Hi Sam, I'd like a wireless data glove in next year's catalogue. The buyers are university motion labs, design colleges and small animation studios. They want a hand on screen that follows the real one: which way it points, and how far each finger and the thumb is bent. They also want a buzz in the hand when it touches something virtual. Nothing has to push back on the fingers. Start with the right hand in size L, which is 215 to 235 mm round the palm and 185 to 215 mm round the wrist. Plan on 3,000 a year. It should cost us no more than 130 euros to build, or the colleges will buy one instead of ten.

The wearer must be able to make a proper fist (80 degrees at the knuckles, 90 at the middle joints) and bend the wrist 60 degrees each way. Keep the glove under 120 g. Any electronics on the wrist have to stay within 55 x 55 mm and 30 mm off the skin, so a loose sleeve goes over them. I want 20 hours on a charge at 0.22 W average. It charges overnight from the 5 V micro-B leads we already ship, and talks to our 2.4 GHz receiver from 10 m.

These gloves get shared, so think of sweaty hands and a wash every week. The electronics must come out for that and go back in, with nothing fancier than a paper clip. A dead finger sensor or a tired battery shouldn't scrap the glove. People will grab it by whatever sticks out, so nothing may come off at a 25 N pull. Labs hang gloves on 4 mm hooks to dry. Nothing against the skin may give off nickel.

# The design

## What the glove has to survive

Nothing drives a joint: the wearer's hand moves the glove, so the hard loads are tugs, bending and washing. For bending and tugs I design for more than the brief asks:

- Bending: 90° at the knuckle, 100° at the middle joint, 70° each way at the wrist.
- Tug: 30 N under a corner of whatever sits on the wrist.
- Energy: 20 h × 0.22 W = 4.4 Wh.

## Where to sense, and where to put the weight

| Question | Chosen | Set aside | Why it loses |
|---|---|---|---|
| Sensing | Nine-axis inertial modules | Bend strips | They give bend but not which way the hand points |
| How many | One per digit, one on the hand: 6 | Two per digit: 11 | 11 × 8 mA + 12 mA for the rest = 100 mA, or 0.37 W. It also adds five boards, trays and leads to the cost |
| Cell and radio | Box on the wrist | Box on the back of the hand | A 31 g cell would drag on the cloth that carries the hand's sensor |
| Inside the box | Board above cell | Side by side | 42 + 30 = 72 mm, over the 55 allowed |
| Box to cuff | Slide and latch | Hook-and-loop | A lift at one edge peels it |

Six modules draw 48 mA. With about 12 mA for processor and radio, that is 60 mA, or 0.22 W at 3.7 V. A 1,200 mAh cell would supply that for 20 h when new, but for only 16 h once worn to 80%. The pouch cell is therefore 30 × 41 × 13 mm. In proportion to a 10 mm one of 1,200 mAh it would hold 1,560; I count on 1,500.

The stack sets the box height: floor top at 2.3 mm, cell 13, room to swell 1.4, board 0.8, then switch and lid, to 21.3 mm. In plan the box is 46 mm square.

## A glove with channels in it

The shell is 0.6 mm knit. One back panel runs from the cuff to all four finger ends, so no seam crosses the back of a finger's knuckle. The sleeves are open at the end, so one size takes fingers of different lengths. The index and little sleeves end 31 mm past the middle joint, the other two 52 mm.

Under the back lie 0.4 mm liners, and modules and leads run between the two. Each liner's front edge laps under the next, so an entering finger meets no edge that leads into a channel.

A finger module is a 10 × 15 mm tray, 3 mm high. It sits past the joint on a 10 × 20 mm hook-and-loop seat. An elastic tubular liner grips the finger there, so cloth stretching over the joint does not carry the sensor along. I estimate 13 N of shear hold against under 1 N of lead drag, still to be tested.

The buzz comes from a 10 × 3 mm coin vibrator in the palm. Its magnet would upset a magnetometer, so it lies over 25 mm from the middle of the hand's module.

## Leads that let a fist close

I take the lead as 14 mm above the knuckle's axis and 10 mm above the middle joint's on a worn hand. A fist then draws out 14 mm × 90° + 10 mm × 100° = 39 mm of lead. The leads lie in heat-set waves of 5 mm radius. On the middle finger, 70 mm of arcs and 30 mm of straights cover a 33 mm gap, which leaves 67 mm of slack. Every finger has at least 65.

The trunk to the box has about 40 mm of slack. A bent wrist takes at most 22 mm × 70° = 27 mm.

The 0.025 mm copper-alloy strands see a curvature change of about 0.15 per mm: 0.0125 × 0.15 = 0.19% strain.

Each digit's lead plugs into the hand's module, so a dead sensor is replaced with its own lead.

## Getting the electronics out for the wash

The harness leaves in one piece through a 27 × 7 mm slot in the cuff, hidden under the box. The largest thing to pass is the hand's module. Turned endways it is 22 + 2 × 2 = 26 mm wide and 4.3 mm thick with its pad; its soft lead sleeves bend aside.

The box is set on its base 5 mm toward the fingers and pushed back. Four lips run under four lugs, and a pawl drops in front of one lip. A paper clip through a 1.2 mm hole frees it.

**Lugs.** With 30 N at a corner, the box tips about the opposite corner and the nearest lug takes about 22 N. That acts 6.3 mm outside the middle stitch: 139 N·mm. The base's weakest strip is 14 × 1 mm at its crown, so the stress is 139 / (14 × 1² / 6) = 60 MPa. Damp glass-filled nylon takes about 100.

**Pawl.** It is 1.3 mm thick and catches by 0.8 mm. The pin can push it 1 mm before it lands on a stop. At 12.1 mm from the root that is 3 × 1.3 × 1 / (2 × 12.1²) = 1.3% strain, which needs a cycling test.

## Tooling for 3,000 a year

| Pieces | Material | Process |
|---|---|---|
| Back, palm, fronts, side strips, thumb | fabric, 0.6 mm knit | Die-cut flat, sewn, set on one hot hand form |
| Flat liners, vibrator sheath | fabric, 0.4 mm | The same; the cuff's liner is pressed over a warm bar |
| Cuff, three pieces | fabric: faced foam rubber, 2 mm | Cut, shaped warm |
| Closure tab | fabric, 0.8 mm | Cut, shaped warm |
| Pull tabs | leather | Cut, shaped warm |
| Module trays | ABS | Injection moulding |
| Module lids | PC film, 0.2 mm | Die cutting |
| Box tub / base | PC-ABS / PA6-GF30 | Injection moulding |
| Box lid, button, light guide | PC | Injection moulding |
| Grommet, window plugs | TPU | Injection moulding |
| Boards | FR4 | Etched, reflowed |

Steel-rule dies are cheap enough for this many cloth panels. The walls of the trays and the tub get 1° of draft.

The cost aim decides how the tub is moulded. The lips are undercuts. Four straight blades down through the floor form their upper faces, so no moving cores are needed inside. One slide makes the USB window and the release hole. The price is four holes in the floor, closed with bonded TPU plugs against sweat.

Cell, switch, vibrator, USB socket, connectors, tubular liners, lead sleeves, hook-and-loop, bindings and screws are bought. So is the drying eyelet: 6 mm bore, brass plated with nickel-free white bronze, because its washer lies on the skin.

## Building and repairing it

1. Sew the shell and liners inside out, turn the glove, set it on the form, and add bindings and tabs.
2. Sew the box's base to the cuff, then the cuff to the hand.
3. Pot the digit modules, plug their leads into the hand's module, and fill that with a gel that can be picked out.
4. Pass the trunk up through the box floor, bond grommet and plugs, tape in the cell, plug in the board and screw it down. Two screws from below hold the lid.
5. Feed the harness through the slot, work each module along its channel onto its seat, and slide the box on.

To change the cell, unlatch the box, take out two lid screws and two board screws, and raise the board on its wire loops. The button stands 0.15 mm proud with a 0.25 mm stroke, so as drawn a flat surface cannot press it fully. The 0.1 mm between them must still be checked against the tolerances.

## Check against the brief

| Target | Verdict |
|---|---|
| Hand on screen, buzz | To be tested: bend against measured angles, heading near the vibrator's magnet, and the buzz through its pocket |
| Fist and wrist bend | Lead slack met: 65 mm for 39, 40 for 27. Comfort to be tested |
| Size L | To be tested. The cuff is about 200 mm round inside at the wrist, less the liner's share, so large wrists rely on stretch; the closure tab draws the cuff in for small ones. The palm is about 220 mm round inside, so 235 needs stretch too. If a large hand can't pass the closed cuff, that must be cut wider |
| 120 g | About 108 g estimated; to be weighed |
| Wrist electronics | Plan met: 46 × 46 mm of 55 × 55. Height not shown: box and button 21.45 + cuff and channel 7.9 = 29.4 mm of 30 as drawn, so tolerances must be added up and a worn glove measured |
| 20 h at 0.22 W | Met on paper for a new cell: 1,500 mAh × 3.7 V = 5.55 Wh, and 5.55 / 0.22 = 25 h. Worn to 80% it gives 20 h with nothing to spare, so current and usable capacity must be measured. Buzzing comes on top: an hour of it takes 80 mA × 3.7 V = 0.3 Wh, or 1.3 h of use. A new cell has room for that, a worn one has not and must be changed sooner |
| Overnight charge | Met: 1,500 / 210 mA = 7.1 h plus the tail |
| Micro-B lead | To be tested: the socket sits 1.1 mm inside the wall. If a plug doesn't latch, the window must widen for its grip |
| 10 m radio | To be tested, through a plastic box. The antenna isn't in the model yet, and must keep clear of the foil cell |
| Electronics out for washing | To be tested. A paper clip frees the box, but seven ends must be worked through the cloth |
| Sweat, weekly wash | Not shown: leather tabs and glued foam seams need repeated wash tests. If the leather stiffens, the tabs become fabric |
| Repair | Cell met: taped and plugged. Finger leads are plugged too, but picking out the gel is still to be tried |
| 25 N pull | To be tested. The base's strip bears a 30 N lift by the sum above; pawl, stitches, foam and tab seams are still open |
| 4 mm hook | Met: 6 mm bore |
| Nickel | Plating chosen for it; release to be tested |
| 130 euros | Not costed: parts, sewing and tools must be priced before release. Six sensors, one common finger module, film lids and a one-slide tub serve it |

The main compromise is one sensor per digit. It measures the middle segment (the outer one on the thumb), so the split between a finger's joints is inferred. Whether that will do for the labs is still to be asked.

design.py (build123d, millimetres) builds the pieces and their assembly, and ends with product, the parts list, where each made piece names the folder of its shop programs. Its other words: bodies: what moves as one, the first standing still; joins: how the copies of a body hold; joints: a tree, each at 0 in the pose drawn; stops: copies that meet at the end of a range; cables: drawn only; order: each copy with the way it comes from, and how far; show: about six seconds of the product at work; stands: false if it is held, hung or bolted down; slings: cloth or cord fast to two bodies; bends: pressed aside as the other moves; in_place: wound, tied or threaded where it sits; limbs: a latch, tab or flap that bends as part of its piece; yearly: how many are made in a year; spec: the ratings, loads, sizes and flows of such a product; drives: what moves each axis. Part 1 of 2:

FILE: design.py
"""Wireless inertial right hand: a sewn glove with six motion sensors, a vibrator and a wrist box."""

import math
from bisect import bisect
from collections import namedtuple
from functools import cache
from itertools import accumulate

from build123d import *


# Cloth. The thumb is on +x, the fingers point to -y, the back of the hand is up.
# The shell is a back that runs from the cuff to all four fingers' ends, a palm with two set-on fronts, three pairs of fourchettes, a side strip and the thumb's two halves.
# Each is die-cut flat. The fingers are closed inside out by their long seams alone; the glove is turned and set on one hot hand form, and is drawn as set.
KNIT = 0.6  # back, palm and side strips
LINING = 0.4  # liners and pockets
FOAM = 2  # the cuff's faced foam rubber; its seams are butted, glued and blind-stitched
# Seam allowance. Strips and liners are drawn with it, lying under their neighbours; the cuff laps the hand by 5
INSEAM = 2  # back, palm, fronts and thumb are cut so much larger all round; this allowance is turned in, and is not drawn
LAP = 3
CUFF_TAPE, CUFF_FOLD, REAR_TAPE_WIDTH, FRONT_TAPE_WIDTH = 1, 0.6, 3.5, 4.5
TIP_TAPE, TIP_TAPE_WIDTH = 0.6, 2

# Sections of cuff and hand: centre, width, height, fullness (2 is an ellipse), turn about z.
CUFF_ROWS = [
    ((-0.5, 27, 28.5), 77, 55, 3, 0),
    ((-0.5, 0, 29.5), 80, 53, 3, 0),
    ((0, -22, 32), 77, 48, 3, 0),
    ((3, -40, 34), 85, 43, 3, -4),
    ((5, -59, 37), 96, 35, 3, -8),
]
CUFF_SEAM_Z = 27  # the two lengthwise seams lie in a slanted plane, so high on the centre line
CUFF_PULL = (-1, 0.1, 2)  # square to that plane; the upper half leaves its pad this way, and its holes run this way
CUFF_TOP, CUFF_UNDER = (-10, 280), (190, 420)  # the halves before they are trimmed to that plane
CUFF_STEP = 1.9  # the hand's cloth lies this far under the cuff's face
LAP_ROW = ((4.5, -54, 36.2), 93, 37, 3, -7)  # the cuff where the hand's cloth ends under it
HAND_ROWS = [
    ((2.5, -84, 39.5), 104, 29, 3.4, -10),
    ((-1, -108, 38.5), 100, 25, 3.5, -11),
]
# Seams of the hand at the lap, at the cuff's edge and at each row, in degrees round the section from the thumb side.
THUMB_TOP_SEAM, THUMB_LOW_SEAM, STRIP_END = (56, 56, 52, 39), (19, 18, 8, 12), 41
EDGE_SEAM = (210, 210, 211, 214)
WRIST, WRIST_BEND = (0, -39, 34), 70

# Fingers. They leave the hand along one slanted line.
KNUCKLE_LINE, KNUCKLE_TURN = (0, -130, 36), -12
CROTCHES = (-55, -30, -5, 20, 47)  # along that line, with the hand's two edges
CROTCH_GAP, ROOT_HEIGHT, ROOT_FULL = 2, 23, 3.6
# A finger has 63 of girth under the limp liner at its middle joint, 70 in the shell, and 54 to 57 under its module, where the elastic liner grips it; the knit stretches beyond that.
MIDDLE_SIZE, TIP_SIZE, FINGER_FULL = (21, 23), (18, 18.5), 3
FINGER_BEND, SPLAY = (90, 100), 20  # at the knuckle and at the middle joint; to either side
LONG, SHORT = 52, 31  # the two sleeves from the middle joint to the opening
FINGERS = {  # middle joint (19, 27, 31 and 27 past the web, as on a hand), spread, droop, sleeve
    "little": ((-49, -139, 33), -15, 6, SHORT),
    "ring": ((-19.5, -153, 33.5), -3, 1.5, LONG),
    "middle": ((8.5, -163, 33.5), 0.5, -2, LONG),
    "index": ((41.5, -163, 34.5), 13, 4.5, SHORT),
}
BACK, LEFT, PALM, RIGHT = (42, 138), (138, 222), (222, 318), (-42, 42)
BACK_WRAP, PALM_WRAP = (42, 222), (222, 402)  # the outer sides of little finger and index have no strip
BACK_ARCHES = {"index": BACK, "middle": BACK, "ring": BACK, "little": BACK_WRAP}
PALM_ARCHES = {"little": PALM, "ring": PALM, "middle": PALM, "index": PALM_WRAP}
SET_ON = ("ring", "middle")  # the palm is a Gunn cut: the fronts of these two fingers are sewn onto it while it still lies flat
BOTH = (1, 1)  # the edges of a panel that lie under its neighbours
FINGER_ROWS = 9  # sections along a finger
CROTCH_RISE = 0.25  # round a crotch, a fourchette's allowance is pressed flat to this share of its slope
TAB_LENGTH, TAB_WIDTH, TAB_ROUND = 11, 14, 6.5
TAB_LAP = 6  # sewn on under the palm panel

# Thumb.
THUMB_JOINT, THUMB_SPREAD, THUMB_DROOP, THUMB_ROLL = (68.5, -103, 30), 37, 13, 30
THUMB_KNUCKLE, THUMB_KNUCKLE_AXIS, THUMB_BEND = (51, -78, 41), (0, 6, -1), (50, 80)  # along the seam that sets it into the hand
THUMB_ROWS = [((40, -65, 38), 23, 23, 2.3, -8), ((47, -73, 37), 30, 27, 2.3, 8), ((57, -87, 34), 29, 27, 2.3, 26)]
THUMB_SIZE, THUMB_TIP_SIZE, THUMB_FULL, THUMB_LENGTH = 25, 20.5, 2.3, 28
THUMB_BACK, THUMB_UNTRIMMED = (0, 180), {"back": (-40, 220), "palm": (140, 400)}
# The lines along which the two halves are cut, where they are set into the hand
THUMB_BACK_CUT = [(-25, 16), (-11.5, 16), (-11.3, 26), (-10.1, 38), (-8.5, 48.5), (-4.5, 51.3), (0, 45.5), (4, 42), (8, 39.5), (20, 39.5)]
THUMB_PALM_CUT = [(-25, 13.5), (-11.5, 13.5), (-6, 28.5), (-1, 37.5), (4, 42.3), (7, 41.8), (8.5, 39.5), (20, 39.5)]

# Cuff fittings.
EYELET_AT = (-1, 38)  # y and z, on the little-finger side
EYELET_RIM, EYELET_BORE, EYELET_DOME, EYELET_SHEET, EYELET_ROLL = 12.5, 6, 1.6, 0.25, 1.2
EYELET_HOLE = (3.5, 2.2)  # half axes
CLOSURE_SIZE, CLOSURE_AT, CLOSURE_ROUND = (62, 22), (0, -6), 8
CLOSURE_ARC, CLOSURE_THICK, HOOK_TAPE = (220, 320), 0.8, 0.5
CLOSURE_ROOT, CLOSURE_HOOKS, CLOSURE_GRIP = 10, 16, 10  # the tab's sewn end, its hooks and its bare tip; the 26 between take up the cuff
CLOSURE_LIFT = 1.2  # the tip stands off the cuff by so much more, for a finger
# The cuff's liner covers the trunk. Behind the harness's slot it rises to the foam and is sewn to it, and its front lies under the hand's liner
CUFF_LINER_Z, CUFF_LINER_Y, CUFF_LINER_RISE, CUFF_LINER_BEND, CUFF_LINER_LAP = 48.1, 4, 20, 10, 8
CUFF_LINER_FLAP = (0, 62)  # the middle and the width of that lap

# Wrist box. Its origin is on the crown of the cuff.
CROWN = 56
BOX, BOX_HEIGHT, BOX_ROUND, BOX_EDGE = 46, 21.3, 2.5, 0.7
SADDLE = 140  # radius of the underside
LID, LID_THICK, LID_PLAY = 43.7, 1.2, 0.15
BUTTON_D, BUTTON_Y, BUTTON_EDGE = 4, 12.5, 0.3
BUTTON_PROUD = 0.15  # less than the stroke, so that a flat face cannot work it
LIGHT_D, LIGHT_Y = 1.2, (8, 4.8, 1.6)
DRAFT = 1
WALL, FLOOR_Z, FLOOR = 1.5, 1.2, 1.1
# The box is set on its base a little toward the fingers, and pushed back: four lips run under four lugs, and a pawl drops in front of one.
# 30 N lifting an edge or a corner puts 22 N on a lug. The stitches lie beside the lugs, and leave the strip between them whole: 14 x 1 at its crown,
# it bears 139 N mm at 60 MPa, where damp PA6-GF30 takes 100. The pawl is a strut, and bears over 40 N
BASE_WIDTH, BASE_LIFT, BASE_PLAY, LEAD_IN, SLIDE, ENTRY = 39, 0.1, 0.2, 0.6, 5, 1
LUG_Y, LUG_LENGTH, LUG_X, LUG_Z, LUG_LEAD = (-10.2, 10.2), 4.5, 20.95, 0, 0.3  # their rear ends; they reach out to x, above z
LIP_X, LIP_LENGTH, LIP_Z, SKIRT = 19.7, 5.7, -0.1, 3
PAWL, PAWL_LENGTH, PAWL_CATCH, PAWL_SLOT, PAWL_LEAD = 1.3, 14, 0.8, 1.3, 1
RELEASE_D, RELEASE_Y, RELEASE_Z = 1.2, 2.5, -0.3  # a pin through this hole in the thumb side frees the pawl
RELEASE_TRAVEL = 1  # the pin then lands the pawl on a stop, so that it is never overbent
STITCH_D, STITCH_X, STITCH_PITCH, STITCHES, STITCH_GROOVE = 1, 14, 3, 3, (1.6, 0.3)  # a bar tack beside each lug
BOSS_AT, BOSS_D, PILOT_D, PILOT_DEPTH, BOSS_CORE, PIN_DRAFT = 18, 3.4, 1.35, 6, 1.6, 0.6
POST_D, POST_LENGTH, POST_HOLE, COLUMN_D = 3.4, 8.8, 4, 4  # the lid's two posts pass the board and stand on hollow columns
POST_PILOT_D = 1.5  # polycarbonate takes a wider pilot than the tub's bosses
POST_RIB, COLUMN_RIB = (1.1, 5.6), (1.4, 2)  # they hold the board's other two corners between them
CRADLE, USB_GUARD, FLOOR_ROUND = (1.2, 6, 2.5), (1.3, 10, 14.1), 0.5  # ribs beside the cell
CRADLE_Y = -11
CELL, CELL_GUARD, CELL_PLAY = (30, 41, 13), 3, 0.5  # pouch cell 133040
CELL_SWELL = 1.4  # the cell is taped to the floor, and has so much free room under the board
MAIN_BOARD, BOARD, SCREW_HOLE = 42, 0.8, 1.9
SCREW_D, SCREW_LENGTH, LID_SCREW_LENGTH, SCREW_HEAD = 1.7, 5, 14, (3.2, 1.4)
USB_X, USB_Y, USB_SHELL, USB_MOUTH, USB_WINDOW = 21.8, 6, (5, 7.5, 2.5), (6.9, 1.9), (9, 4)  # USB micro-B
SOCKET_X, TRUNK_Y, CELL_SOCKET_Y = -18.45, 0.8, 9.8  # the middles of their bodies
SOCKET_WIDTH, SOCKET_HEIGHT, SOCKET_DEPTH, PLUG_WIDTH, PLUG_HEIGHT, PITCH = 2.9, 4.25, 3, 1.9, 5, 1  # JST SH
TRUNK_WAYS, CELL_WAYS, PLUG_GRIP, PLUG_BACK = 6, 3, 0.03, 2.8
TRUNK_WINDOW, GROMMET_Y, GROMMET_ROUND = (3.6, 7.6), -2.8, 0.6  # in the floor, midway between two lips; the trunk's plug passes it
SEAL_FLANGE, SEAL_GRIP, GROMMET_GRIP = (0.5, 0.8), 0.05, 0.1  # the flange of grommet and plugs; their squeeze a side in the floor, and on the trunk
HARNESS_SLOT, HARNESS_SLOT_AT, HARNESS_ROUND, SLOT_DROP = (27, 7), (-7.5, -2.5), 2, 0.6  # through cuff and base, under the box; every module passes it
# Service loops. The trunk's cores and the cell's wires are long enough for the board to rise 15 over the rim, where fingers part both plugs
LOOP_Y, LOOP_LOW, LOOP_HIGH, LOOP_LANE, CORE_BEND = -11.5, 8.7, 15.3, 1.2, 1.7
CELL_LEAD_X, CELL_LEAD_BEND = 8, 2.5  # the cell's wires lie in a hairpin under its protection board, so far to either side
SWITCH, SWITCH_STEM, STROKE = (5.2, 5.2, 0.9), (2, 1.5), 0.25
BUTTON_FLANGE, BUTTON_PLAY, BUTTON_FLOAT = 5.6, 0.2, 0.3
GUIDE_BAR, GUIDE_PLAY = (3, 8.8, 1), 0.2

# Sensor modules, liners and leads.
POD, HUB, SHELL_ROUND, SHELL_EDGE = (10, 15), (34, 22), 1.9, 0.6
POD_HEIGHT, HUB_HEIGHT, SHELL_LID = 3, 3.6, 0.2
SHELL_WALL, SHELL_SKIN, SHELL_PLAY, BOARD_PLAY, LAND_EDGE = 1.1, 1, 0.1, 0.2, 1.1
SNOUT, SNOUT_WALL, SNOUT_TAPER = 2, 1.1, 1.4  # a lead's sleeve is bonded over 12 mm2 of groove, and its cord in the tray; the taper leads a module back out
RELIEF = 2  # the sleeve stands so far out of the snout
# High-flex leads in polyurethane: four AWG 36 cores of 0.3 and an aramid cord; the trunk's six AWG 32 cores of 0.5; the cell's single AWG 28 wires.
# The cores of all leads in the glove are 0.025 strands of hard copper-tin alloy. A fist bends a wave by 0.15 /mm at most, which strains them by 0.19%:
# 115 MPa each way, half of what the alloy bears for ten million cycles
LEAD, TRUNK, CORE, THIN_LEAD, JACKET = 1, 1.8, 0.5, 0.8, 0.15
BEND, TRUNK_BEND, TRUNK_DROP, LEAD_PLAY = 5, 9, 6, 0.1  # the waves' radii, and that of the trunk's fixed bend under the box
# Each digit's lead is plugged into the hand's module, and is renewed alone with its sensor. JST SUR, side entry
LEAD_SOCKET, LEAD_PLUG, LEAD_PLUG_OUT, LEAD_FAN = (5.4, 2.7, 1.75), (4, 3, 1.25), 1.2, 2.2
HUB_AT = (-5, 48)  # on the hand's liner
HUB_PORTS = {  # x, y, and the turn of each lead's way out from +y
    "little": (-HUB[0] / 2, -4, 90), "ring": (-5, -HUB[1] / 2, 180), "middle": (5, -HUB[1] / 2, 180), "index": (HUB[0] / 2, -4, -90),
    "thumb": (HUB[0] / 2, 5, -90), "vibrator": (-HUB[0] / 2, 5, 90), "trunk": (-6, HUB[1] / 2, 0),
}
# A module sits on the middle segment, on hook-and-loop that runs on under its snout and anchors the lead: 13 N in shear, for a drag of under 1 N in a fist
POD_AT, POD_TAPE = 16, (10, 20)
TUBE_START, TUBE_SHORT, RAMP = 3, 0.5, 2.5  # a digit's tubular liner runs from past the joint almost to the opening
THUMB_CHANNEL = 4.5  # the root's liner lies so far under its crown
LINER_RISE, LINER_SLOPE, LINER_NOTCH = 7.3, 4, 6.3  # the hand's liner over the line of the knuckles, and its room round the crotches
LINER_SLOT, EDGE_SLOT_AT = (11, 16), (-51.5, 52)  # a notch in its edge, which the vibrator passes
# Slack lies on the liners in heat-set waves: the hand of a lead's first bend (1 is left), and the centres of the loops that follow, left and right in turn.
# Worn, a fist takes 14 x 90 deg + 10 x 100 deg = 39.5 of a finger's 65 or more, and 26 of the thumb's 50 or more; a bent wrist takes 27 of the trunk's 42,
# and 10% of stretch round the hand 11 of the vibrator's 17
WAVES = {
    "little": (-1, [(-36, 13), (-45, 21.5), (-36, 30), (-45, 39)]), "ring": (1, [(-24, 11), (-11.5, 17), (-24, 23)]),
    "middle": (-1, [(14, 11), (1.5, 17), (14, 23)]), "index": (1, [(26, 13), (33, 21.5), (26, 30), (33, 39)]),
    "thumb": (-1, [(4, 67.5)]), "vibrator": (1, [(-36.5, 61)]), "trunk": (-1, [(15, -27.5)]),
}
WAVES_START, THUMB_EXIT, THUMB_ENTRY, TRUNK_EXIT, TRUNK_ENTRY = 1, (-7.5, 32), (26, 63, 175), (4, -46), 72  # where the leads come onto a liner, or leave it
VIBRATOR_AT, VIBRATOR_D, VIBRATOR_HEIGHT, CAN, SPINDLE = (4, -99), 10, 3, 0.25, 0.8  # over 25 from the nearest magnetometer
SHEATH, SHEATH_RAMP, SHEATH_HEIGHT, BLISTER_GRIP = 9.6, 2, 1.6, 0.15  # the tunnel over the vibrator's lead: 28 round, for a vibrator of 27 with its pad


Section = namedtuple("Section", "plane width height left right")
Rib = namedtuple("Rib", "plane outer inner")
UP, DOWN = ((Align.CENTER, Align.CENTER, end) for end in (Align.MIN, Align.MAX))


def frame(at, spread=0, droop=0, roll=0):
    return Pos(*at) * Rot(Z=spread) * Rot(X=droop) * Rot(Y=roll)


def across(place, width, height, left, right=None):
    """A section square to -y of that place."""
    return Section(Plane(place * Rot(X=90)), width, height, left, right or left)


def rim(s, angle, inset=0):
    """A point of the section, so many degrees round from +x and so far under its face."""
    cos, sin = math.cos(math.radians(angle)), math.sin(math.radians(angle))
    n = s.right if cos > 0 else s.left
    r = (abs(cos) ** n + abs(sin) ** n) ** (-1 / n)
    normal = Vector(math.copysign(abs(cos) ** (n - 1), cos) / s.width, math.copysign(abs(sin) ** (n - 1), sin) / s.height)
    return Vector(r * cos * s.width / 2, r * sin * s.height / 2) - normal.normalized() * inset


def ramp(x, start, length):
    return min(max((x - start) / length, 0), 1)


def beyond(s, angle, run, inset=0):
    """The angle that lies so far further round the section."""
    step, gone = math.copysign(0.25, run), 0
    while gone < abs(run):
        gone += (rim(s, angle + step, inset) - rim(s, angle, inset)).length
        angle += step
    return angle


def rib(s, seams, inset=0, thick=KNIT, count=9, under=(0, 0)):
    """The cut through a panel between two seams, as evenly spaced points of its two faces. An edge that lies under its neighbour has the allowance."""
    seams = beyond(s, seams[0], -LAP * under[0]), beyond(s, seams[1], LAP * under[1])
    fine = [seams[0] + (seams[1] - seams[0]) * k / 200 for k in range(201)]
    run = [0, *accumulate((rim(s, b) - rim(s, a)).length for a, b in zip(fine, fine[1:]))]
    angles = [seams[0]]
    for k in range(1, count - 1):
        i = bisect(run, far := run[-1] * k / (count - 1)) - 1
        angles.append(fine[i] + (fine[i + 1] - fine[i]) * (far - run[i]) / (run[i + 1] - run[i]))
    angles.append(seams[1])
    depths = [inset + KNIT * (under[0] + (under[1] - under[0]) * ramp(run[-1] * k / (count - 1), LAP, LAP)) for k in range(count)]
    return Rib(s.plane, [rim(s, a, d) for a, d in zip(angles, depths)], [rim(s, a, d + thick) for a, d in zip(angles, depths)])


def folded(plane, points):
    """The cut through a liner whose upper face runs through these corners, from +x to -x."""
    normals = [Vector(a.Y - b.Y, b.X - a.X).normalized() for a, b in zip(points, points[1:])]
    mitres = [(a + b) / (1 + a.dot(b)) for a, b in zip(normals[:1] + normals, normals + normals[-1:])]
    return Rib(plane, points, [p + mitre * LINING for p, mitre in zip(points, mitres)])


def curve(points):
    return Edge.make_spline(points, parameters=list(range(len(points)))) if len(points) > 2 else Edge.make_line(*points)


def outline_face(plane, *runs):
    """A round of curves in that plane, which straight lines close."""
    runs = [[plane.from_local_coords(p) for p in run] for run in runs]
    edges = []
    for run, after in zip(runs, runs[1:] + runs[:1]):
        if len(run) > 1:
            edges.append(curve(run))
        if (run[-1] - after[0]).length > 0.001:
            edges.append(Edge.make_line(run[-1], after[0]))
    return Face(Wire(edges))


def lofted(outlines, ruled=False):
    faces = [outline if isinstance(outline, Face) else outline_face(*outline) for outline in outlines]
    with BuildPart() as solid:
        loft(faces, ruled=ruled)
    return solid.part


def cloth(ribs, *start):
    """A panel through these ribs. It may start from the end face of the stretch before it."""
    return lofted([*start, *((r.plane, r.outer, r.inner[::-1]) for r in ribs)])


def creased(ribs, ruled=True):
    return lofted([(r.plane, *([p] for p in r.outer + r.inner[::-1])) for r in ribs], ruled)


def ring(s, inset):
    return s.plane, *(rib(s, seams, inset).outer for seams in (RIGHT, BACK, LEFT, PALM))


def room(sections, inset):
    """All that lies inside a sleeve's face, or so far under it."""
    return lofted([ring(s, inset) for s in sections])


def spot(place, *point):
    return tuple(round(v, 2) for v in (place * Pos(*point)).position)


def way(place, *direction):
    return tuple(round(v, 4) for v in (place * Pos(*direction)).position - place.position)


def seat_on(shape, start, toward):
    """The place where a line first meets a panel, with z out of the face that it meets."""
    hits = [hit for face in shape.faces() if (hit := face.intersect(Axis(start, toward)))]
    point = min((Vector(v) for hit in hits for v in ShapeList(hit if isinstance(hit, list) else [hit]).vertices()), key=lambda p: (p - Vector(start)).dot(Vector(toward)))
    normal = shape.faces().sort_by_distance(point)[0].normal_at(point)
    return Plane(point, x_dir=Vector(0, 1, 0).cross(normal), z_dir=normal).location


def sections_of(rows, roll=0):
    return [across(frame(at, turn, 0, roll), width, height, full) for at, width, height, full, turn in rows]


CUFF = sections_of(CUFF_ROWS)
CUFF_SEAM = Plane((0, 0, CUFF_SEAM_Z), z_dir=CUFF_PULL)
HAND = [*(s._replace(width=s.width - 2 * CUFF_STEP, height=s.height - 2 * CUFF_STEP) for s in sections_of([LAP_ROW, CUFF_ROWS[-1]])), *sections_of(HAND_ROWS)]
KNUCKLES = frame(KNUCKLE_LINE, KNUCKLE_TURN)
ROOT_AT = {name: (a + b) / 2 for name, a, b in zip(FINGERS, CROTCHES, CROTCHES[1:])}
ROOT = {
    name: across(KNUCKLES * Pos(ROOT_AT[name]), b - a - CROTCH_GAP, ROOT_HEIGHT, FINGER_FULL if name == "little" else ROOT_FULL, FINGER_FULL if name == "index" else ROOT_FULL)
    for name, a, b in zip(FINGERS, CROTCHES, CROTCHES[1:])
}
SLEEVE = {name: frame(at, spread, droop) for name, (at, spread, droop, _) in FINGERS.items()}
TIP = {name: SLEEVE[name] * Pos(0, -FINGERS[name][3]) for name in FINGERS}
THUMB = frame(THUMB_JOINT, THUMB_SPREAD, THUMB_DROOP, THUMB_ROLL)
THUMB_ROOT = [*sections_of(THUMB_ROWS, THUMB_ROLL), across(THUMB, THUMB_SIZE, THUMB_SIZE, THUMB_FULL)]
THUMB_SLEEVE = [across(Pos(), THUMB_SIZE, THUMB_SIZE, THUMB_FULL), across(Pos(0, -THUMB_LENGTH), THUMB_TIP_SIZE, THUMB_TIP_SIZE, THUMB_FULL)]
WRIST_BOX = Pos(0, 0, CROWN)
LINER = KNUCKLES * Pos(0, 0, LINER_RISE + LINING) * Rot(X=LINER_SLOPE)  # the upper faces of three liners
CUFF_LINER, THUMB_LINER = Pos(0, 0, CUFF_LINER_Z + LINING), THUMB * Pos(0, 0, THUMB_SIZE / 2 - THUMB_CHANNEL)
WEBS = [KNUCKLES * Pos(x) for x in CROTCHES[1:-1]]
FLOOR_TOP = FLOOR_Z + FLOOR
BOARD_Z = FLOOR_TOP + CELL[2] + CELL_SWELL
BOARD_TOP = BOARD_Z + BOARD
LID_Z = BOX_HEIGHT - LID_THICK
BUTTON_Z = BOARD_TOP + SWITCH_STEM[1]
PLUG_Z = BOARD_Z - SOCKET_HEIGHT + SOCKET_DEPTH - PLUG_HEIGHT
POSTS, BOSSES = ([(x * BOSS_AT, x * y * BOSS_AT) for x in (-1, 1)] for y in (1, -1))
USB_AT = (USB_X - USB_SHELL[0] / 2, USB_Y, BOARD_Z - USB_SHELL[2] / 2)
POD_PORTS = [(0, POD[1] / 2, 0, LEAD)]
HUB_LEADS = {name: (*port, TRUNK if name == "trunk" else LEAD) for name, port in HUB_PORTS.items()}


def cuff_ribs(seams, inset=0, thick=FOAM):
    return [rib(s, seams, inset, thick, 33) for s in CUFF]


def cuff_half(seams, inset=0, thick=FOAM):
    with BuildPart() as half:
        add(cloth(cuff_ribs(seams, inset, thick)))
        split(bisect_by=CUFF_SEAM, keep=Keep.TOP if seams == CUFF_TOP else Keep.BOTTOM)
    return half.part


@cache
def eyelet_place():
    return seat_on(cloth(cuff_ribs(CUFF_TOP)), (-100, *EYELET_AT), (1, 0, 0))


def make_cuff_top():
    eyelet = (eyelet_place() * Pos(0, 0, EYELET_SHEET - FOAM)).position
    slot = (*HARNESS_SLOT_AT, CROWN - FOAM - SLOT_DROP)
    with BuildPart() as top:
        add(cuff_half(CUFF_TOP))
        with BuildSketch(Plane(eyelet_place())):
            Circle(EYELET_BORE / 2 + 2 * EYELET_SHEET)
        with BuildSketch(Plane(eyelet, x_dir=(0, 1, 0), z_dir=CUFF_PULL)):  # under the eyelet's flange
            Ellipse(*EYELET_HOLE)
        with BuildSketch(Plane(slot)):  # the harness's way up into the box
            RectangleRounded(*HARNESS_SLOT, HARNESS_ROUND)
        with BuildSketch(Plane(slot, x_dir=(CUFF_PULL[2], 0, -CUFF_PULL[0]), z_dir=CUFF_PULL)):
            RectangleRounded(HARNESS_SLOT[0] - FOAM, HARNESS_SLOT[1] - BASE_PLAY, HARNESS_ROUND)
        extrude(amount=4 * FOAM, both=True, mode=Mode.SUBTRACT)
        with Locations(eyelet_place()):  # where the barrel draws the cloth in
            Cone(EYELET_BORE / 2 + EYELET_SHEET, EYELET_BORE / 2 + EYELET_SHEET + FOAM, FOAM, mode=Mode.SUBTRACT)
    return top.part


def make_cuff_band():
    with BuildPart() as band:
        add(cuff_half(CUFF_UNDER))
        split(bisect_by=Plane.XZ.offset(-WRIST[1]), keep=Keep.BOTTOM)
    return band.part


def make_cuff_heel():
    with BuildPart() as heel:
        add(cuff_half(CUFF_UNDER))
        split(bisect_by=Plane.XZ.offset(-WRIST[1]), keep=Keep.TOP)
    return heel.part


def cuff_binding(front):
    """Elastic tape from the roll, folded over the cuff's edge; the inner leg of the fold is left out"""
    s, way, width = (CUFF[-1], 1, FRONT_TAPE_WIDTH) if front else (CUFF[0], -1, REAR_TAPE_WIDTH)
    with BuildPart() as binding:
        add(room(CUFF, -CUFF_TAPE))
        add(room(CUFF, 0), mode=Mode.SUBTRACT)
        split(bisect_by=s.plane.offset(-way * (width - CUFF_FOLD)), keep=Keep.TOP if front else Keep.BOTTOM)
        fold = s._replace(plane=s.plane.offset(way * CUFF_FOLD))
        add(lofted([ring(s, -CUFF_TAPE), ring(fold, CUFF_FOLD - CUFF_TAPE)]) - room([s, fold], CUFF_TAPE))
    return binding.part


def make_rear_binding():
    return cuff_binding(False)


def make_front_binding():
    return cuff_binding(True)


def closure_tab_ribs():
    """The tab lies on the cuff at its sewn end, rises onto its hooks, and lifts its tip."""
    ribs, end = [], CLOSURE_SIZE[0] / 2
    for flat in cuff_ribs(CLOSURE_ARC, -CLOSURE_THICK, CLOSURE_THICK):
        lifts = [(out - p).normalized() * (HOOK_TAPE * ramp(p.X, CLOSURE_ROOT - end, CLOSURE_ROOT) + CLOSURE_LIFT * ramp(p.X, end - CLOSURE_GRIP, CLOSURE_GRIP)) for out, p in zip(flat.outer, flat.inner)]
        ribs.append(Rib(flat.plane, *([p + lift for p, lift in zip(face, lifts)] for face in flat[1:])))
    return ribs


def closure(ribs, x, size, corner):
    with BuildPart() as tab:
        add(cloth(ribs))
        with BuildSketch(Plane.XY.offset(-CLOSURE_ROUND)):
            with Locations((CLOSURE_AT[0] + x, CLOSURE_AT[1])):
                RectangleRounded(*size, corner)
        extrude(amount=CROWN, mode=Mode.INTERSECT)
    return tab.part


def make_closure_hooks():
    return closure(cuff_ribs(CLOSURE_ARC, -HOOK_TAPE, HOOK_TAPE), (CLOSURE_SIZE[0] - CLOSURE_HOOKS) / 2 - CLOSURE_GRIP, (CLOSURE_HOOKS, CLOSURE_SIZE[1] - 2), 2)


def make_closure_tab():
    return closure(closure_tab_ribs(), 0, CLOSURE_SIZE, CLOSURE_ROUND)


# The hand and its fingers: back, palm, the white strip and the fourchettes.
def knuckle_rib(arches):
    """The four fingers' arches side by side, where a panel of the hand meets them."""
    ribs = [(Vector(ROOT_AT[name], 0), rib(ROOT[name], (a, b), count=7 if b - a < 100 else 13)) for name, (a, b) in arches.items()]
    return Rib(Plane(KNUCKLES * Rot(X=90)), [at + p for at, r in ribs for p in r.outer], [at + p for at, r in ribs for p in r.inner])


def hand_back_ribs():
    knuckles = knuckle_rib(BACK_ARCHES)
    return [*(rib(s, seams, count=len(knuckles.outer)) for s, *seams in zip(HAND, THUMB_TOP_SEAM, EDGE_SEAM)), knuckles]


def hand_palm_ribs():
    knuckles = knuckle_rib({**PALM_ARCHES, "index": (PALM[0], STRIP_END + 360)})
    return [*(rib(s, (a, b + 360), count=len(knuckles.outer)) for s, a, b in zip(HAND, EDGE_SEAM, THUMB_LOW_SEAM)), knuckles]


def thumb_strip_ribs(under=BOTH):
    return [*(rib(s, seams, under=under) for s, *seams in zip(HAND, THUMB_LOW_SEAM, THUMB_TOP_SEAM)), rib(ROOT["index"], (STRIP_END, BACK[0]), under=under)]


@cache
def hand_room(face):
    """All that lies within the hand's "outer" or "inner" face."""
    outlines = []
    for ribs in zip(thumb_strip_ribs((0, 0)), hand_back_ribs(), hand_palm_ribs()):
        plane = ribs[1].plane
        outlines.append((plane, *([plane.to_local_coords(r.plane.from_local_coords(p)) for p in getattr(r, face)] for r in ribs)))
    return lofted(outlines)


def with_crotches(panel):
    """Back and palm are rounded out between the fingers."""
    with BuildPart() as cut:
        add(panel)
        with Locations(*WEBS):
            Cylinder((CROTCHES[2] - CROTCHES[1]) / 2 - rim(ROOT["ring"], BACK[0]).X, 2 * ROOT_HEIGHT, mode=Mode.SUBTRACT)
    return cut.part


def sleeve_sections(length):
    return [across(Pos(), *MIDDLE_SIZE, FINGER_FULL), across(Pos(0, -length), *TIP_SIZE, FINGER_FULL)]


def along(sections, far, place=Pos()):
    """The section of a straight sleeve so far from its joint."""
    share = far / -sections[1].plane.origin.Y
    return across(place * Pos(0, -far), *(a + (b - a) * share for a, b in zip(sections[0][1:3], sections[1][1:3])), sections[0].left)


def root_length(name):
    return Plane(SLEEVE[name]).to_local_coords(ROOT[name].plane.origin).Y


def finger_section(name, far):
    """So far past the middle joint. Behind that joint the straight sleeve eases into the line of the knuckles."""
    sleeve, root = sleeve_sections(FINGERS[name][3]), root_length(name)
    sizes = [(s.plane.origin, s.plane.x_dir, s.plane.z_dir, *s[1:]) for s in (along(sleeve, far, SLEEVE[name]), along(sleeve, -root, SLEEVE[name]), ROOT[name])]
    origin, x, z, *shape = (here + (web - straight) * (min(far, 0) / root) ** 2 for here, straight, web in zip(*sizes))
    return Section(Plane(origin, z.cross(x).cross(z), z), *shape)


def finger_ribs(name, seams, under=(0, 0)):
    root, step = root_length(name), (root_length(name) + FINGERS[name][3]) / (FINGER_ROWS - 1)
    return [rib(finger_section(name, k * step - root), seams, count=13, under=under) for k in range(FINGER_ROWS)]


def with_fingers(hand, arches):
    """The panel runs on, unbroken, along these fingers."""
    hand = with_crotches(hand)
    ends = hand.faces().filter_by(Plane(KNUCKLES * Rot(X=90)))
    fingers = [cloth(finger_ribs(name, seams)[1:], min(ends, key=lambda end: (end.center() - ROOT[name].plane.origin).length)) for name, seams in arches.items()]
    with BuildPart() as panel:
        add([hand, *fingers])
    return panel.part


def make_hand_back():
    return with_fingers(cloth(hand_back_ribs()), BACK_ARCHES)


def make_hand_palm():
    return with_fingers(cloth(hand_palm_ribs()) - room(THUMB_ROOT, 0), {name: seams for name, seams in PALM_ARCHES.items() if name not in SET_ON})


def make_ring_front():
    return cloth(finger_ribs("ring", PALM))


def make_middle_front():
    return cloth(finger_ribs("middle", PALM))


def inner_face(ribs):
    return lofted([(r.plane, r.inner) for r in ribs]).faces().sort_by(SortBy.AREA)[-1]


def make_thumb_strip():
    inner = inner_face(thumb_strip_ribs()) - room(THUMB_ROOT, KNIT)
    with BuildPart() as strip:  # it ends where it runs into the thumb
        thicken(inner.faces().sort_by(SortBy.AREA)[-1], KNIT)
    return strip.part


def fourchette_ribs(name, side):
    """A white strip runs along the whole side of a finger, and on to the middle of the crotch, where it is sewn to its pair."""
    seams = RIGHT if side > 0 else LEFT
    ribs = finger_ribs(name, seams, BOTH)
    web, seam = WEBS[list(FINGERS).index(name) - (side < 0)], rim(ROOT[name], RIGHT[1], 2 * KNIT).Y
    crotch = [ribs[0]]
    for turn in (30, 60, 90):
        flat = (1 - CROTCH_RISE) * ramp(turn, 0, 60)
        sinks = [Vector(0, math.copysign(max(abs(p.Y) - seam, 0) * flat, p.Y)) for p in ribs[0].inner]
        plane = Plane(web * Rot(Z=-side * turn) * web.inverse() * ribs[0].plane.location)
        crotch.append(Rib(plane, *([p - sink for p, sink in zip(face, sinks)] for face in ribs[0][1:])))
    return ribs, crotch


def fourchette(name, side):
    with BuildPart() as strip:
        add([cloth(ribs) for ribs in fourchette_ribs(name, side)])
    return strip.part


def make_little_fourchette():
    return fourchette("little", 1)


def make_ring_left_fourchette():
    return fourchette("ring", -1)


def make_ring_right_fourchette():
    return fourchette("ring", 1)


def make_middle_left_fourchette():
    return fourchette("middle", -1)


def make_middle_right_fourchette():
    return fourchette("middle", 1)


def make_index_fourchette():
    return fourchette("index", -1)


def tip_binding(seams):
    """Tape from the roll, on the edge of the back."""
    return cloth([rib(across(Pos(0, y), *TIP_SIZE, FINGER_FULL), seams, -TIP_TAPE, TIP_TAPE, 13) for y in (TIP_TAPE_WIDTH, 0)])


def make_tip_binding():
    return tip_binding(BACK)


def make_little_binding():
    return tip_binding(BACK_WRAP)


def pull_tab_ribs():
    return [rib(across(Pos(0, y), *TIP_SIZE, FINGER_FULL), PALM, -KNIT) for y in (TAB_LAP, -TAB_LENGTH - 1)]


def make_pull_tab():
    with BuildPart() as tab:
        add(cloth(pull_tab_ribs()))
        with BuildSketch():
            RectangleRounded(TAB_WIDTH, 2 * TAB_LENGTH, TAB_ROUND)
        extrude(amount=-TIP_SIZE[1], mode=Mode.INTERSECT)
    return tab.part


# The thumb: two halves from the cuff to its opening, set into the side of the hand.
def thumb_outline(cut):
    return (cut[0][0], -THUMB_LENGTH), (cut[-1][0], -THUMB_LENGTH), *cut[::-1]


def thumb_ribs(seams):
    return [rib(s, seams, count=19) for s in (*THUMB_ROOT, *(along(THUMB_SLEEVE, far, THUMB) for far in (THUMB_LENGTH / 2, THUMB_LENGTH + 1)))]


def thumb_half(seams, cut, side):
    with BuildPart() as half:
        thicken(inner_face(thumb_ribs(seams)), KNIT)
        with BuildSketch(Plane(THUMB)):
            Polygon(*thumb_outline(cut), align=None)
        extrude(amount=side * THUMB_SIZE, mode=Mode.INTERSECT)
    return half.part


def make_thumb_back():
    return thumb_half(THUMB_UNTRIMMED["back"], THUMB_BACK_CUT, 1)


def make_thumb_palm():
    return thumb_half(THUMB_UNTRIMMED["palm"], THUMB_PALM_CUT, -1)


def make_thumb_binding():
    return cloth([rib(along(THUMB_SLEEVE, THUMB_LENGTH - y), THUMB_BACK, -TIP_TAPE, TIP_TAPE, 13) for y in (TIP_TAPE_WIDTH, 0)])


# Liners: the modules and their leads lie between these and the back. Each liner's front laps under the next, so that no finger enters a channel.
# The modules carry the loops and the seats the hooks, so that a module slides along its channel as a bodkin does
def angle_at(s, inset, side, passed):
    """Going down one side of a section from its crown, the first angle at which a point has passed."""
    return next(a for k in range(1200) if passed(rim(s, a := 90 - side * k / 10, inset)))


def roof(s, x, inset=KNIT):
    return rim(s, angle_at(s, inset, 1, lambda p: p.X >= x), inset).Y


def allowance(s, angle, inset, side):
    """A liner's edge, turned down along the seam that holds it."""
    return [rim(s, beyond(s, angle, -side * run, inset), inset) for run in (0, LAP / 2, LAP)]


def liner_rib(place, left, right, insets):
    """A liner that lies flat in that place, from the side of one section to that of another."""
    level, edges = Plane(place), []
    for s, inset, side in zip((left, right), insets, (-1, 1)):
        angle = angle_at(s, inset, side, lambda p: level.to_local_coords(s.plane.from_local_coords(p)).Z <= 0)
        corner, *turned = (s.plane.from_local_coords(p) for p in allowance(s, angle, inset, side))
        edges.append([left.plane.to_local_coords(p) for p in (corner - s.plane.y_dir * (level.to_local_coords(corner).Z / s.plane.y_dir.dot(level.z_dir)), *turned)])
    return folded(left.plane, edges[1][::-1] + edges[0])


def straight_sections(length):
    return THUMB_SLEEVE if length == THUMB_LENGTH else sleeve_sections(length)


@cache
def pod_place(length):
    """Under the middle of the seat of a sleeve's module, which lies against the back."""
    rear, front = (roof(along(straight_sections(length), POD_AT + way * POD[1] / 2), POD[0] / 2) for way in (-1, 1))
    return Pos(0, -POD_AT, (rear + front) / 2) * Rot(X=math.degrees(math.atan2(rear - front, POD[1]))) * Pos(0, 0, -POD_HEIGHT - SHELL_LID - 2 * HOOK_TAPE)


def seat_level(length, far):
    seat = Plane(pod_place(length))
    return seat.origin.Z + (far + seat.origin.Y) * seat.z_dir.Y / seat.z_dir.Z


def tube_outline(length, far, inset):
    """Round the digit inside the shell, and across under the module; past its nose the top rises to the back, and shuts the channel."""
    s, strips = along(straight_sections(length), far), length != THUMB_LENGTH
    point = lambda a: rim(s, a, inset + KNIT * (1 + strips * ramp(abs(rim(s, a).X), LAP / 2, LAP)))
    corner = next(a for k in range(900) if point(a := 90 - k / 10).Y <= seat_level(length, far) - inset)
    top = [point(180 - corner - (180 - 2 * corner) * k / 10) for k in range(11)]
    if far < POD_AT + POD[1] / 2 + RAMP:
        top = [top[0] + (top[-1] - top[0]) * (k / 10) for k in range(11)]
    return s.plane, [point(corner - (180 + 2 * corner) * k / 24) for k in range(25)], top


def tube_liner(length):
    """Seamless elastic knit from the roll, which grips the segment that carries the module, so that the shell's stretch over the joint does not move it.
    The long seams catch it, and seam film bonds its rear edge to the shell on the hot form."""
    nose = POD_AT + POD[1] / 2
    outer, inner = (lofted([tube_outline(length, far, inset) for far in (TUBE_START, nose + lead, nose + RAMP + lead, length - TUBE_SHORT)], ruled=True) for inset, lead in ((0, 0), (LINING, LINING)))
    with BuildPart() as tube:
        add(outer)
        add(inner, mode=Mode.SUBTRACT)
    return tube.part


def make_long_liner():
    return tube_liner(LONG)


def make_short_liner():
    return tube_liner(SHORT)


def make_thumb_liner():
    return tube_liner(THUMB_LENGTH)


def level_rib(s, height, insets):
    return liner_rib(s.plane.location * Rot(X=-90) * Pos(0, 0, height), s, s, insets)


def tongue(place, reach):
    """A liner's lap, which runs along y from the middle of its end."""
    with BuildPart() as lap:
        with BuildSketch(Plane(place * Rot(X=90))):
            Rectangle(POD[0] + 2 * LINING, LINING, align=(Align.CENTER, Align.MAX))
        extrude(amount=-reach)
    return lap.part


def root_levels(name):
    """A finger's root liner starts on the hand's liner, and ends under the tubular one."""
    return LINER_RISE + 2 * LINING, seat_level(FINGERS[name][3], TUBE_START + LAP) - LINING


def root_liner_ribs(name):
    root, (rear, front), insets = root_length(name), root_levels(name), [KNIT if name == outer else 2 * KNIT for outer in ("little", "index")]
    return [level_rib(finger_section(name, (root + TUBE_START) * k / 3 - root), rear + (front - rear) * k / 3, insets) for k in range(4)]


def root_liner(name):
    """The floor of a finger's channel. It is sewn flat onto the hand's liner first, and then caught in the finger's seams."""
    rear, front = root_levels(name)
    with BuildPart() as liner:
        add([creased(root_liner_ribs(name)), tongue(KNUCKLES * Pos(ROOT_AT[name], 0, rear), LAP), tongue(SLEEVE[name] * Pos(0, -TUBE_START, front), -LAP)])
    return liner.part


def make_little_root_liner():
    return root_liner("little")


def make_ring_root_liner():
    return root_liner("ring")


def make_middle_root_liner():
    return root_liner("middle")


def make_index_root_liner():
    return root_liner("index")


def thumb_lap_level():
    return seat_level(THUMB_LENGTH, TUBE_START + LAP) - LINING


def thumb_root_liner_ribs():
    return [*(liner_rib(THUMB_LINER, s, s, (KNIT, KNIT)) for s in THUMB_ROOT[:-1]), level_rib(along(THUMB_SLEEVE, TUBE_START, THUMB), thumb_lap_level(), (KNIT, KNIT))]


def make_thumb_root_liner():
    with BuildPart() as liner:
        add(creased(thumb_root_liner_ribs(), ruled=False))
        split(bisect_by=THUMB_ROOT[1].plane)
        with BuildSketch(Plane(THUMB)):
            with Locations((LAP, 0)):  # this edge laps onto the hand's liner
                Polygon(*thumb_outline(THUMB_BACK_CUT), align=None)
        extrude(amount=THUMB_SIZE, mode=Mode.INTERSECT)
        add(tongue(THUMB * Pos(0, -TUBE_START, thumb_lap_level()), -LAP))
    return liner.part


def hand_liner_ribs():
    return [liner_rib(LINER, left, right, (KNIT, 2 * KNIT)) for left, right in (*zip(HAND, HAND), (ROOT["little"], ROOT["index"]))]


def make_hand_liner():
    with BuildPart() as liner:  # at the wrist it laps the cuff's liner like a pillowcase; there two fingers reach in to the hub and lay the leads' waves
        add(creased(hand_liner_ribs(), ruled=False))
        with BuildSketch(Plane(LINER)):
            with Locations(*[(x, 0) for x in CROTCHES[1:-1]]):
                Circle(LINER_NOTCH)
            with Locations(EDGE_SLOT_AT):
                RectangleRounded(*LINER_SLOT, LAP)
        extrude(amount=2 * LAP, both=True, mode=Mode.SUBTRACT)
    return liner.part


def cuff_liner_faces():
    """Its level part, and the part that rises from the bend to the foam, each in a plane of its own."""
    rise = Pos(0, CUFF_LINER_Y, CUFF_LINER_BEND) * Rot(X=CUFF_LINER_RISE) * Pos(0, 0, -CUFF_LINER_BEND)
    inside = Pos(0, 0, -CUFF_LINER_Z - LINING) * room(CUFF, FOAM)
    rear = Plane(rise).to_local_coords(section(inside, Plane(rise), mode=Mode.PRIVATE).face())
    level = section(inside, Plane.XY, mode=Mode.PRIVATE).face()
    front = Pos(HAND[0].plane.origin.X, HAND[0].plane.origin.Y) * Rot(Z=LAP_ROW[4])
    with BuildSketch() as flat:
        add(level)
        with Locations((0, CUFF_LINER_Y)):
            Rectangle(2 * BOX, 2 * BOX, align=(Align.CENTER, Align.MIN), mode=Mode.SUBTRACT)
        with Locations(front):
            with Locations((0, LINING)):
                Rectangle(4 * BOX, BOX, align=(Align.CENTER, Align.MAX), mode=Mode.SUBTRACT)
            with Locations((CUFF_LINER_FLAP[0], 0)):
                RectangleRounded(CUFF_LINER_FLAP[1], 2 * CUFF_LINER_LAP, LAP)
    with BuildSketch() as risen:
        add(rear)
        Rectangle(4 * BOX, 4 * BOX, align=(Align.CENTER, Align.MAX), mode=Mode.SUBTRACT)
    return flat.face(), risen.face(), rise


def make_cuff_liner():
    flat, risen, rise = cuff_liner_faces()
    with BuildPart() as liner:  # whipped to the foam along both sides and all round its rear end
        extrude(flat, LINING, dir=(0, 0, -1))
        revolve(liner.faces().sort_by(Axis.Y)[-1], Axis((0, CUFF_LINER_Y, CUFF_LINER_BEND), (1, 0, 0)), CUFF_LINER_RISE)
        add(rise * extrude(risen, LINING, dir=(0, 0, -1), mode=Mode.PRIVATE))
    return liner.part


@cache
def sheath_line(aside):
    """Along the hand's inner face, so far beside the vibrator's lead: its plane, and places with their inward normals from past the vibrator to under the liner."""
    slot, start = (LINER * Pos(*EDGE_SLOT_AT)).position, Vector(*VIBRATOR_AT, 0)
    plane = Plane(start, x_dir=Vector(start.X - slot.X, start.Y - slot.Y), z_dir=Vector(start.Y - slot.Y, slot.X - start.X)).offset(aside)
    outline = plane.to_local_coords(section(hand_room("inner"), plane, mode=Mode.PRIVATE).face()).outer_wire()
    fine = outline.positions([k / 1000 for k in range(1000)])
    middle = min(range(1000), key=lambda k: abs(fine[k].X) + fine[k].Y)
    way = 1 if fine[(middle + 1) % 1000].X < fine[middle].X else -1
    at = lambda run: outline.position_at((middle / 1000 + way * run / outline.length) % 1)
    top = next(run for run in range(200) if at(run).Y > slot.Z - LAP - 1)
    can = VIBRATOR_D / 2
    runs = [-can - RAMP - LAP, -can - RAMP, -can, 0, can, *(can + RAMP + (top - can - RAMP) * (k / 14) ** 0.6 for k in range(15))]
    return plane, [(at(run), (at(run - 0.2) - at(run + 0.2)).normalized().rotate(Axis.Z, 90)) for run in runs]


def vibrator_pocket_ribs():
    """One tape covers the lead from the hand's liner round the edge of the hand, and ends in a blister that presses the vibrator on its hook-and-loop seat."""
    heights = [0, 0, *[2 * HOOK_TAPE + VIBRATOR_HEIGHT - BLISTER_GRIP] * 3, *[SHEATH_HEIGHT] * 15]
    ribs, edge = [], SHEATH / 2 + SHEATH_RAMP
    for aside in (-edge - LAP, -edge, -SHEATH / 2, SHEATH / 2, edge, edge + LAP):
        plane, places = sheath_line(aside)
        outer = [p + normal * height * (abs(aside) < edge) for (p, normal), height in zip(places, heights)]
        ribs.append(Rib(plane, outer[::-1], [p + normal * LINING for p, (_, normal) in zip(outer, places)][::-1]))
    return ribs


def make_vibrator_pocket():
    return creased(vibrator_pocket_ribs())


def patch(size, thick, corner=SHELL_ROUND):
    with BuildPart() as cut:
        with BuildSketch():
            RectangleRounded(*size, corner)
        extrude(amount=thick)
    return cut.part


def make_pod_tape():
    return patch(POD_TAPE, HOOK_TAPE)


def make_vibrator_tape():
    with BuildPart() as dot:  # 6 N in shear
        Cylinder(VIBRATOR_D / 2, HOOK_TAPE, align=UP)
    return dot.part


def make_hub_tape():
    return patch(HUB, HOOK_TAPE)


# Sensor modules: a tray and a board under a film lid. A digit's is potted in soft polyurethane. The hand's is filled with a gel that can be picked out,
# its lid peels, and each lead's cord is knotted behind its groove. Neither filling is drawn
def less(size, each_side):
    return [v - 2 * each_side for v in size]


def lead_height(d):
    """Its cores lie level with the board."""
    return SHELL_SKIN + BOARD - JACKET + d / 2


def groove_width(d):
    return d + 2 * JACKET + SHELL_PLAY


def shell_outlines(size, ports):
    """A module's body and its snouts, seen from above."""
    outlines = [RectangleRounded(*size, SHELL_ROUND)]
    for x, y, turn, d in ports:
        tip = groove_width(d) / 2 + SNOUT_WALL
        outlines.append(Pos(x, y) * Rot(Z=turn) * Polygon((tip + SNOUT_TAPER, -SNOUT), (tip, SNOUT), (-tip, SNOUT), (-tip - SNOUT_TAPER, -SNOUT), align=None))
    return outlines


def cushion(outline, height):
    with BuildPart() as block:
        extrude(Pos(0, 0, height) * outline, amount=-height, taper=DRAFT)
        fillet(block.edges().group_by(Axis.Z)[0], SHELL_EDGE)
    return block.part


def grooves(height, ports, reach):
    with BuildPart() as ways:
        for x, y, turn, d in ports:
            with BuildSketch(Plane(Pos(x, y, lead_height(d) + height / 2) * Rot(Z=turn) * Rot(X=90))):
                SlotCenterToCenter(height, groove_width(d), rotation=90)
            extrude(amount=reach, both=True)
    return ways.part


def tray(size, height, ports):
    blocks = [cushion(outline, height) for outline in shell_outlines(size, ports)]
    with BuildPart() as shell:
        add(blocks)
        with BuildSketch(Plane.XY.offset(height)):
            RectangleRounded(*less(size, SHELL_WALL), SHELL_ROUND - SHELL_WALL)
        extrude(amount=SHELL_SKIN - height, taper=DRAFT, mode=Mode.SUBTRACT)
        fillet(shell.edges().filter_by_position(Axis.Z, SHELL_SKIN - SHELL_PLAY, SHELL_SKIN + SHELL_PLAY), SHELL_WALL / 4)
        add(grooves(height, ports, SNOUT + SHELL_PLAY), mode=Mode.SUBTRACT)
    return shell.part


def shell_lid(size, ports):
    outlines = shell_outlines(size, ports)
    with BuildPart() as lid:
        with BuildSketch():
            add(outlines)
        extrude(amount=SHELL_LID)
    return lid.part


def make_pod_tray():
    return tray(POD, POD_HEIGHT, POD_PORTS)


def make_pod_lid():
    return shell_lid(POD, POD_PORTS)


def make_hub_tray():
    return tray(HUB, HUB_HEIGHT, HUB_LEADS.values())


def make_hub_lid():
    return shell_lid(HUB, HUB_LEADS.values())

def make_finger_board():
    return patch(less(POD, SHELL_WALL + BOARD_PLAY), BOARD, SHELL_ROUND - SHELL_WALL)


def make_hand_board():
    return patch(less(HUB, SHELL_WALL + BOARD_PLAY), BOARD, SHELL_ROUND - SHELL_WALL)


# The wrist box: a tub under a glossy lid, latched to a base on the cuff.
def saddle(lift):
    """All that lies under the cuff's crown, raised so far."""
    with BuildPart() as under:
        with BuildSketch(Plane.XZ):
            with Locations((0, lift - SADDLE)):
                Circle(SADDLE)
        extrude(amount=2 * BOX, both=True)
    return under.part


def inside_half(z):
    """Half the room in the tub at that height."""
    return BOX / 2 - WALL - (LID_Z - z) * math.tan(math.radians(DRAFT))


def box_room():
    with BuildPart() as inside:
        with BuildSketch(Plane.XY.offset(LID_Z)):
            RectangleRounded(BOX - 2 * WALL, BOX - 2 * WALL, BOX_ROUND - WALL)
        extrude(amount=FLOOR_TOP - LID_Z, taper=DRAFT)
        fillet(inside.edges().group_by(Axis.Z)[0], FLOOR_ROUND)
        with BuildSketch(Plane.XY.offset(LID_Z)):  # the USB socket's way down to its window
            with Locations(((LID + LID_PLAY) / 2, USB_Y)):
                Rectangle(WALL, USB_WINDOW[0] + 2 * WALL, align=(Align.MAX, Align.CENTER))
        extrude(amount=USB_AT[2] - USB_WINDOW[1] / 2 - WALL - LID_Z, taper=PIN_DRAFT)
    return inside.part


def lip_window(z):
    """The section, at that height, of the room over a lip, which a blade of the mould forms down the wall and through the floor: its middle's x, and its size."""
    lean = math.tan(math.radians(DRAFT))
    outer, inner = inside_half(z) + BASE_LIFT, LIP_X - LID_PLAY - (z - LIP_Z) * lean
    return (outer + inner) / 2, (outer - inner, LIP_LENGTH + 2 * (LID_PLAY + (z - LIP_Z) * lean), 2 * LID_PLAY + (z - LIP_Z) * lean)


def lip_places():
    return [Pos(side * lip_window(LID_Z)[0], y - LIP_LENGTH / 2) * Rot(Z=90 - 90 * side) for side in (-1, 1) for y in LUG_Y]


def lip_windows():
    places = lip_places()
    with BuildPart() as windows:
        with BuildSketch(Plane.XY.offset(LID_Z)):
            with Locations(*places):
                RectangleRounded(*lip_window(LID_Z)[1])
        extrude(amount=LIP_Z - LID_Z, taper=DRAFT)
    return windows.part


def make_box_body():
    with BuildPart() as body:
        with BuildSketch(Plane.XY.offset(BOX_HEIGHT)):
            RectangleRounded(BOX, BOX, BOX_ROUND)
        extrude(amount=-BOX_HEIGHT - SKIRT, taper=DRAFT)
        fillet(body.edges().group_by(Axis.Z)[-1], BOX_EDGE)
        with BuildSketch(Plane.XY.offset(LID_Z)):  # the lid's ledge
            RectangleRounded(LID + 2 * LID_PLAY, LID + 2 * LID_PLAY, BOX_ROUND - (BOX - LID) / 2 + LID_PLAY)
        extrude(amount=LID_THICK, mode=Mode.SUBTRACT)
        add(box_room(), mode=Mode.SUBTRACT)
        with BuildSketch(Plane.XY.offset(-SKIRT)):  # the skirt hides the base
            RectangleRounded(2 * inside_half(FLOOR_TOP), 2 * inside_half(FLOOR_TOP), BOX_ROUND - WALL)
        extrude(amount=SKIRT + FLOOR_Z, taper=DRAFT, mode=Mode.SUBTRACT)
        foot = BASE_LIFT - LIP_X ** 2 / (2 * SADDLE)
        for side in (-1, 1):
            with BuildSketch(*[Plane.XZ.offset(-y) for y in LUG_Y]):  # the lips, with a lead-in underneath
                Polygon(*[(side * x, z) for x, z in ((LIP_X, LIP_Z), (LIP_X, foot + LEAD_IN), (LIP_X + 2 * LEAD_IN, foot - LEAD_IN), (LIP_X + 2 * WALL - 1, foot - LEAD_IN), (LIP_X + 2 * WALL - 1, LIP_Z))][::side], align=None)
            extrude(amount=LIP_LENGTH, dir=(0, -1, 0))
            with Locations((side * (CELL[0] / 2 + CELL_PLAY + CRADLE[0] / 2), CRADLE_Y, FLOOR_TOP)):
                Box(*CRADLE, align=UP)
        add(lip_windows(), mode=Mode.SUBTRACT)
        with BuildSketch(Plane.XY.offset(FLOOR_TOP)):  # a guard between cell and USB socket
            with Locations((CELL[0] / 2 + CELL_PLAY, USB_Y)):
                Rectangle(*USB_GUARD[:2], align=(Align.MIN, Align.CENTER))
        extrude(amount=USB_GUARD[2], taper=PIN_DRAFT)
        add(saddle(BASE_LIFT), mode=Mode.SUBTRACT)
        lean = (BOARD_Z - FLOOR_TOP) * math.tan(math.radians(DRAFT))
        with Locations(*[(x, y, FLOOR_TOP) for x, y in BOSSES]):  # bosses for the board
            Cone(BOSS_D / 2 + lean, BOSS_D / 2, BOARD_Z - FLOOR_TOP, align=UP)
        flare = PILOT_DEPTH / 2 * math.tan(math.radians(PIN_DRAFT))
        with Locations(*[(x, y, BOARD_Z) for x, y in BOSSES]):
            Cone(PILOT_D / 2 - flare, PILOT_D / 2 + flare, PILOT_DEPTH, align=DOWN, mode=Mode.SUBTRACT)
        with Locations(*[(x, y, FLOOR_Z) for x, y in BOSSES]):
            Cone(BOSS_CORE / 2 + lean, BOSS_CORE / 2, BOARD_Z - PILOT_DEPTH - FLOOR_Z, align=UP, mode=Mode.SUBTRACT)
        with BuildSketch(Plane.XY.offset(FLOOR_Z)):  # for the trunk's grommet
            with Locations((SOCKET_X, GROMMET_Y)):
                RectangleRounded(*TRUNK_WINDOW, GROMMET_ROUND)
        extrude(amount=FLOOR, mode=Mode.SUBTRACT)
        with BuildSketch(Plane.XY.offset(FLOOR_Z)):  # ribs from the columns to the walls carry the board
            with Locations(*[(x, math.copysign(MAIN_BOARD / 2, y)) for x, y in POSTS]):
                Rectangle(*COLUMN_RIB)
        extrude(amount=BOARD_Z - FLOOR_Z, taper=PIN_DRAFT)
        column = LID_Z - POST_LENGTH - FLOOR_Z
        with Locations(*[(x, y, FLOOR_Z) for x, y in POSTS]):  # columns for the lid's screws
            Cone(COLUMN_D / 2 + lean, COLUMN_D / 2, column, align=UP)
            Cone(SCREW_HOLE / 2 + column * math.tan(math.radians(PIN_DRAFT)), SCREW_HOLE / 2, column, align=UP, mode=Mode.SUBTRACT)
        add([usb_window(2 * WALL), release_hole(2 * WALL)], mode=Mode.SUBTRACT)
    return body.part


def usb_window(depth):
    with BuildPart() as window:  # in the thumb-side wall
        with BuildSketch(Plane.YZ.offset(MAIN_BOARD / 2)):
            with Locations(USB_AT[1:]):
                RectangleRounded(*USB_WINDOW, 1)
        extrude(amount=depth)
    return window.part


def release_hole(depth):
    with BuildPart() as hole:
        with BuildSketch(Plane.YZ.offset(MAIN_BOARD / 2)):
            with Locations((RELEASE_Y, RELEASE_Z)):
                Circle(RELEASE_D / 2)
        extrude(amount=depth)
    return hole.part


def base_outline():
    """A plate with four lugs, cut away where the lid's screws and the harness pass as the box slides."""
    end, travel, side = inside_half(FLOOR_Z) - BASE_PLAY, SLIDE + ENTRY, BASE_WIDTH / 2
    trunk = TRUNK + 2 * BASE_PLAY
    with BuildSketch() as outline:
        with Locations((0, -travel / 2)):
            Rectangle(BASE_WIDTH, 2 * end - travel)
        with Locations(*[(0, y - LUG_LENGTH / 2) for y in LUG_Y]):
            Rectangle(2 * LUG_X, LUG_LENGTH)
        with Locations(*[(math.copysign(side, x), y - travel / 2) for x, y in POSTS]):
            RectangleRounded(2 * (side - BOSS_AT + BASE_PLAY) + SCREW_HEAD[0], SCREW_HEAD[0] + travel + BASE_PLAY, 1, mode=Mode.SUBTRACT)
        with Locations((SOCKET_X - trunk / 2, GROMMET_Y - travel / 2)):
            RectangleRounded(2 * trunk, trunk + travel, 1, mode=Mode.SUBTRACT)
        with Locations(HARNESS_SLOT_AT):
            RectangleRounded(*HARNESS_SLOT, HARNESS_ROUND, mode=Mode.SUBTRACT)
    return outline.sketch
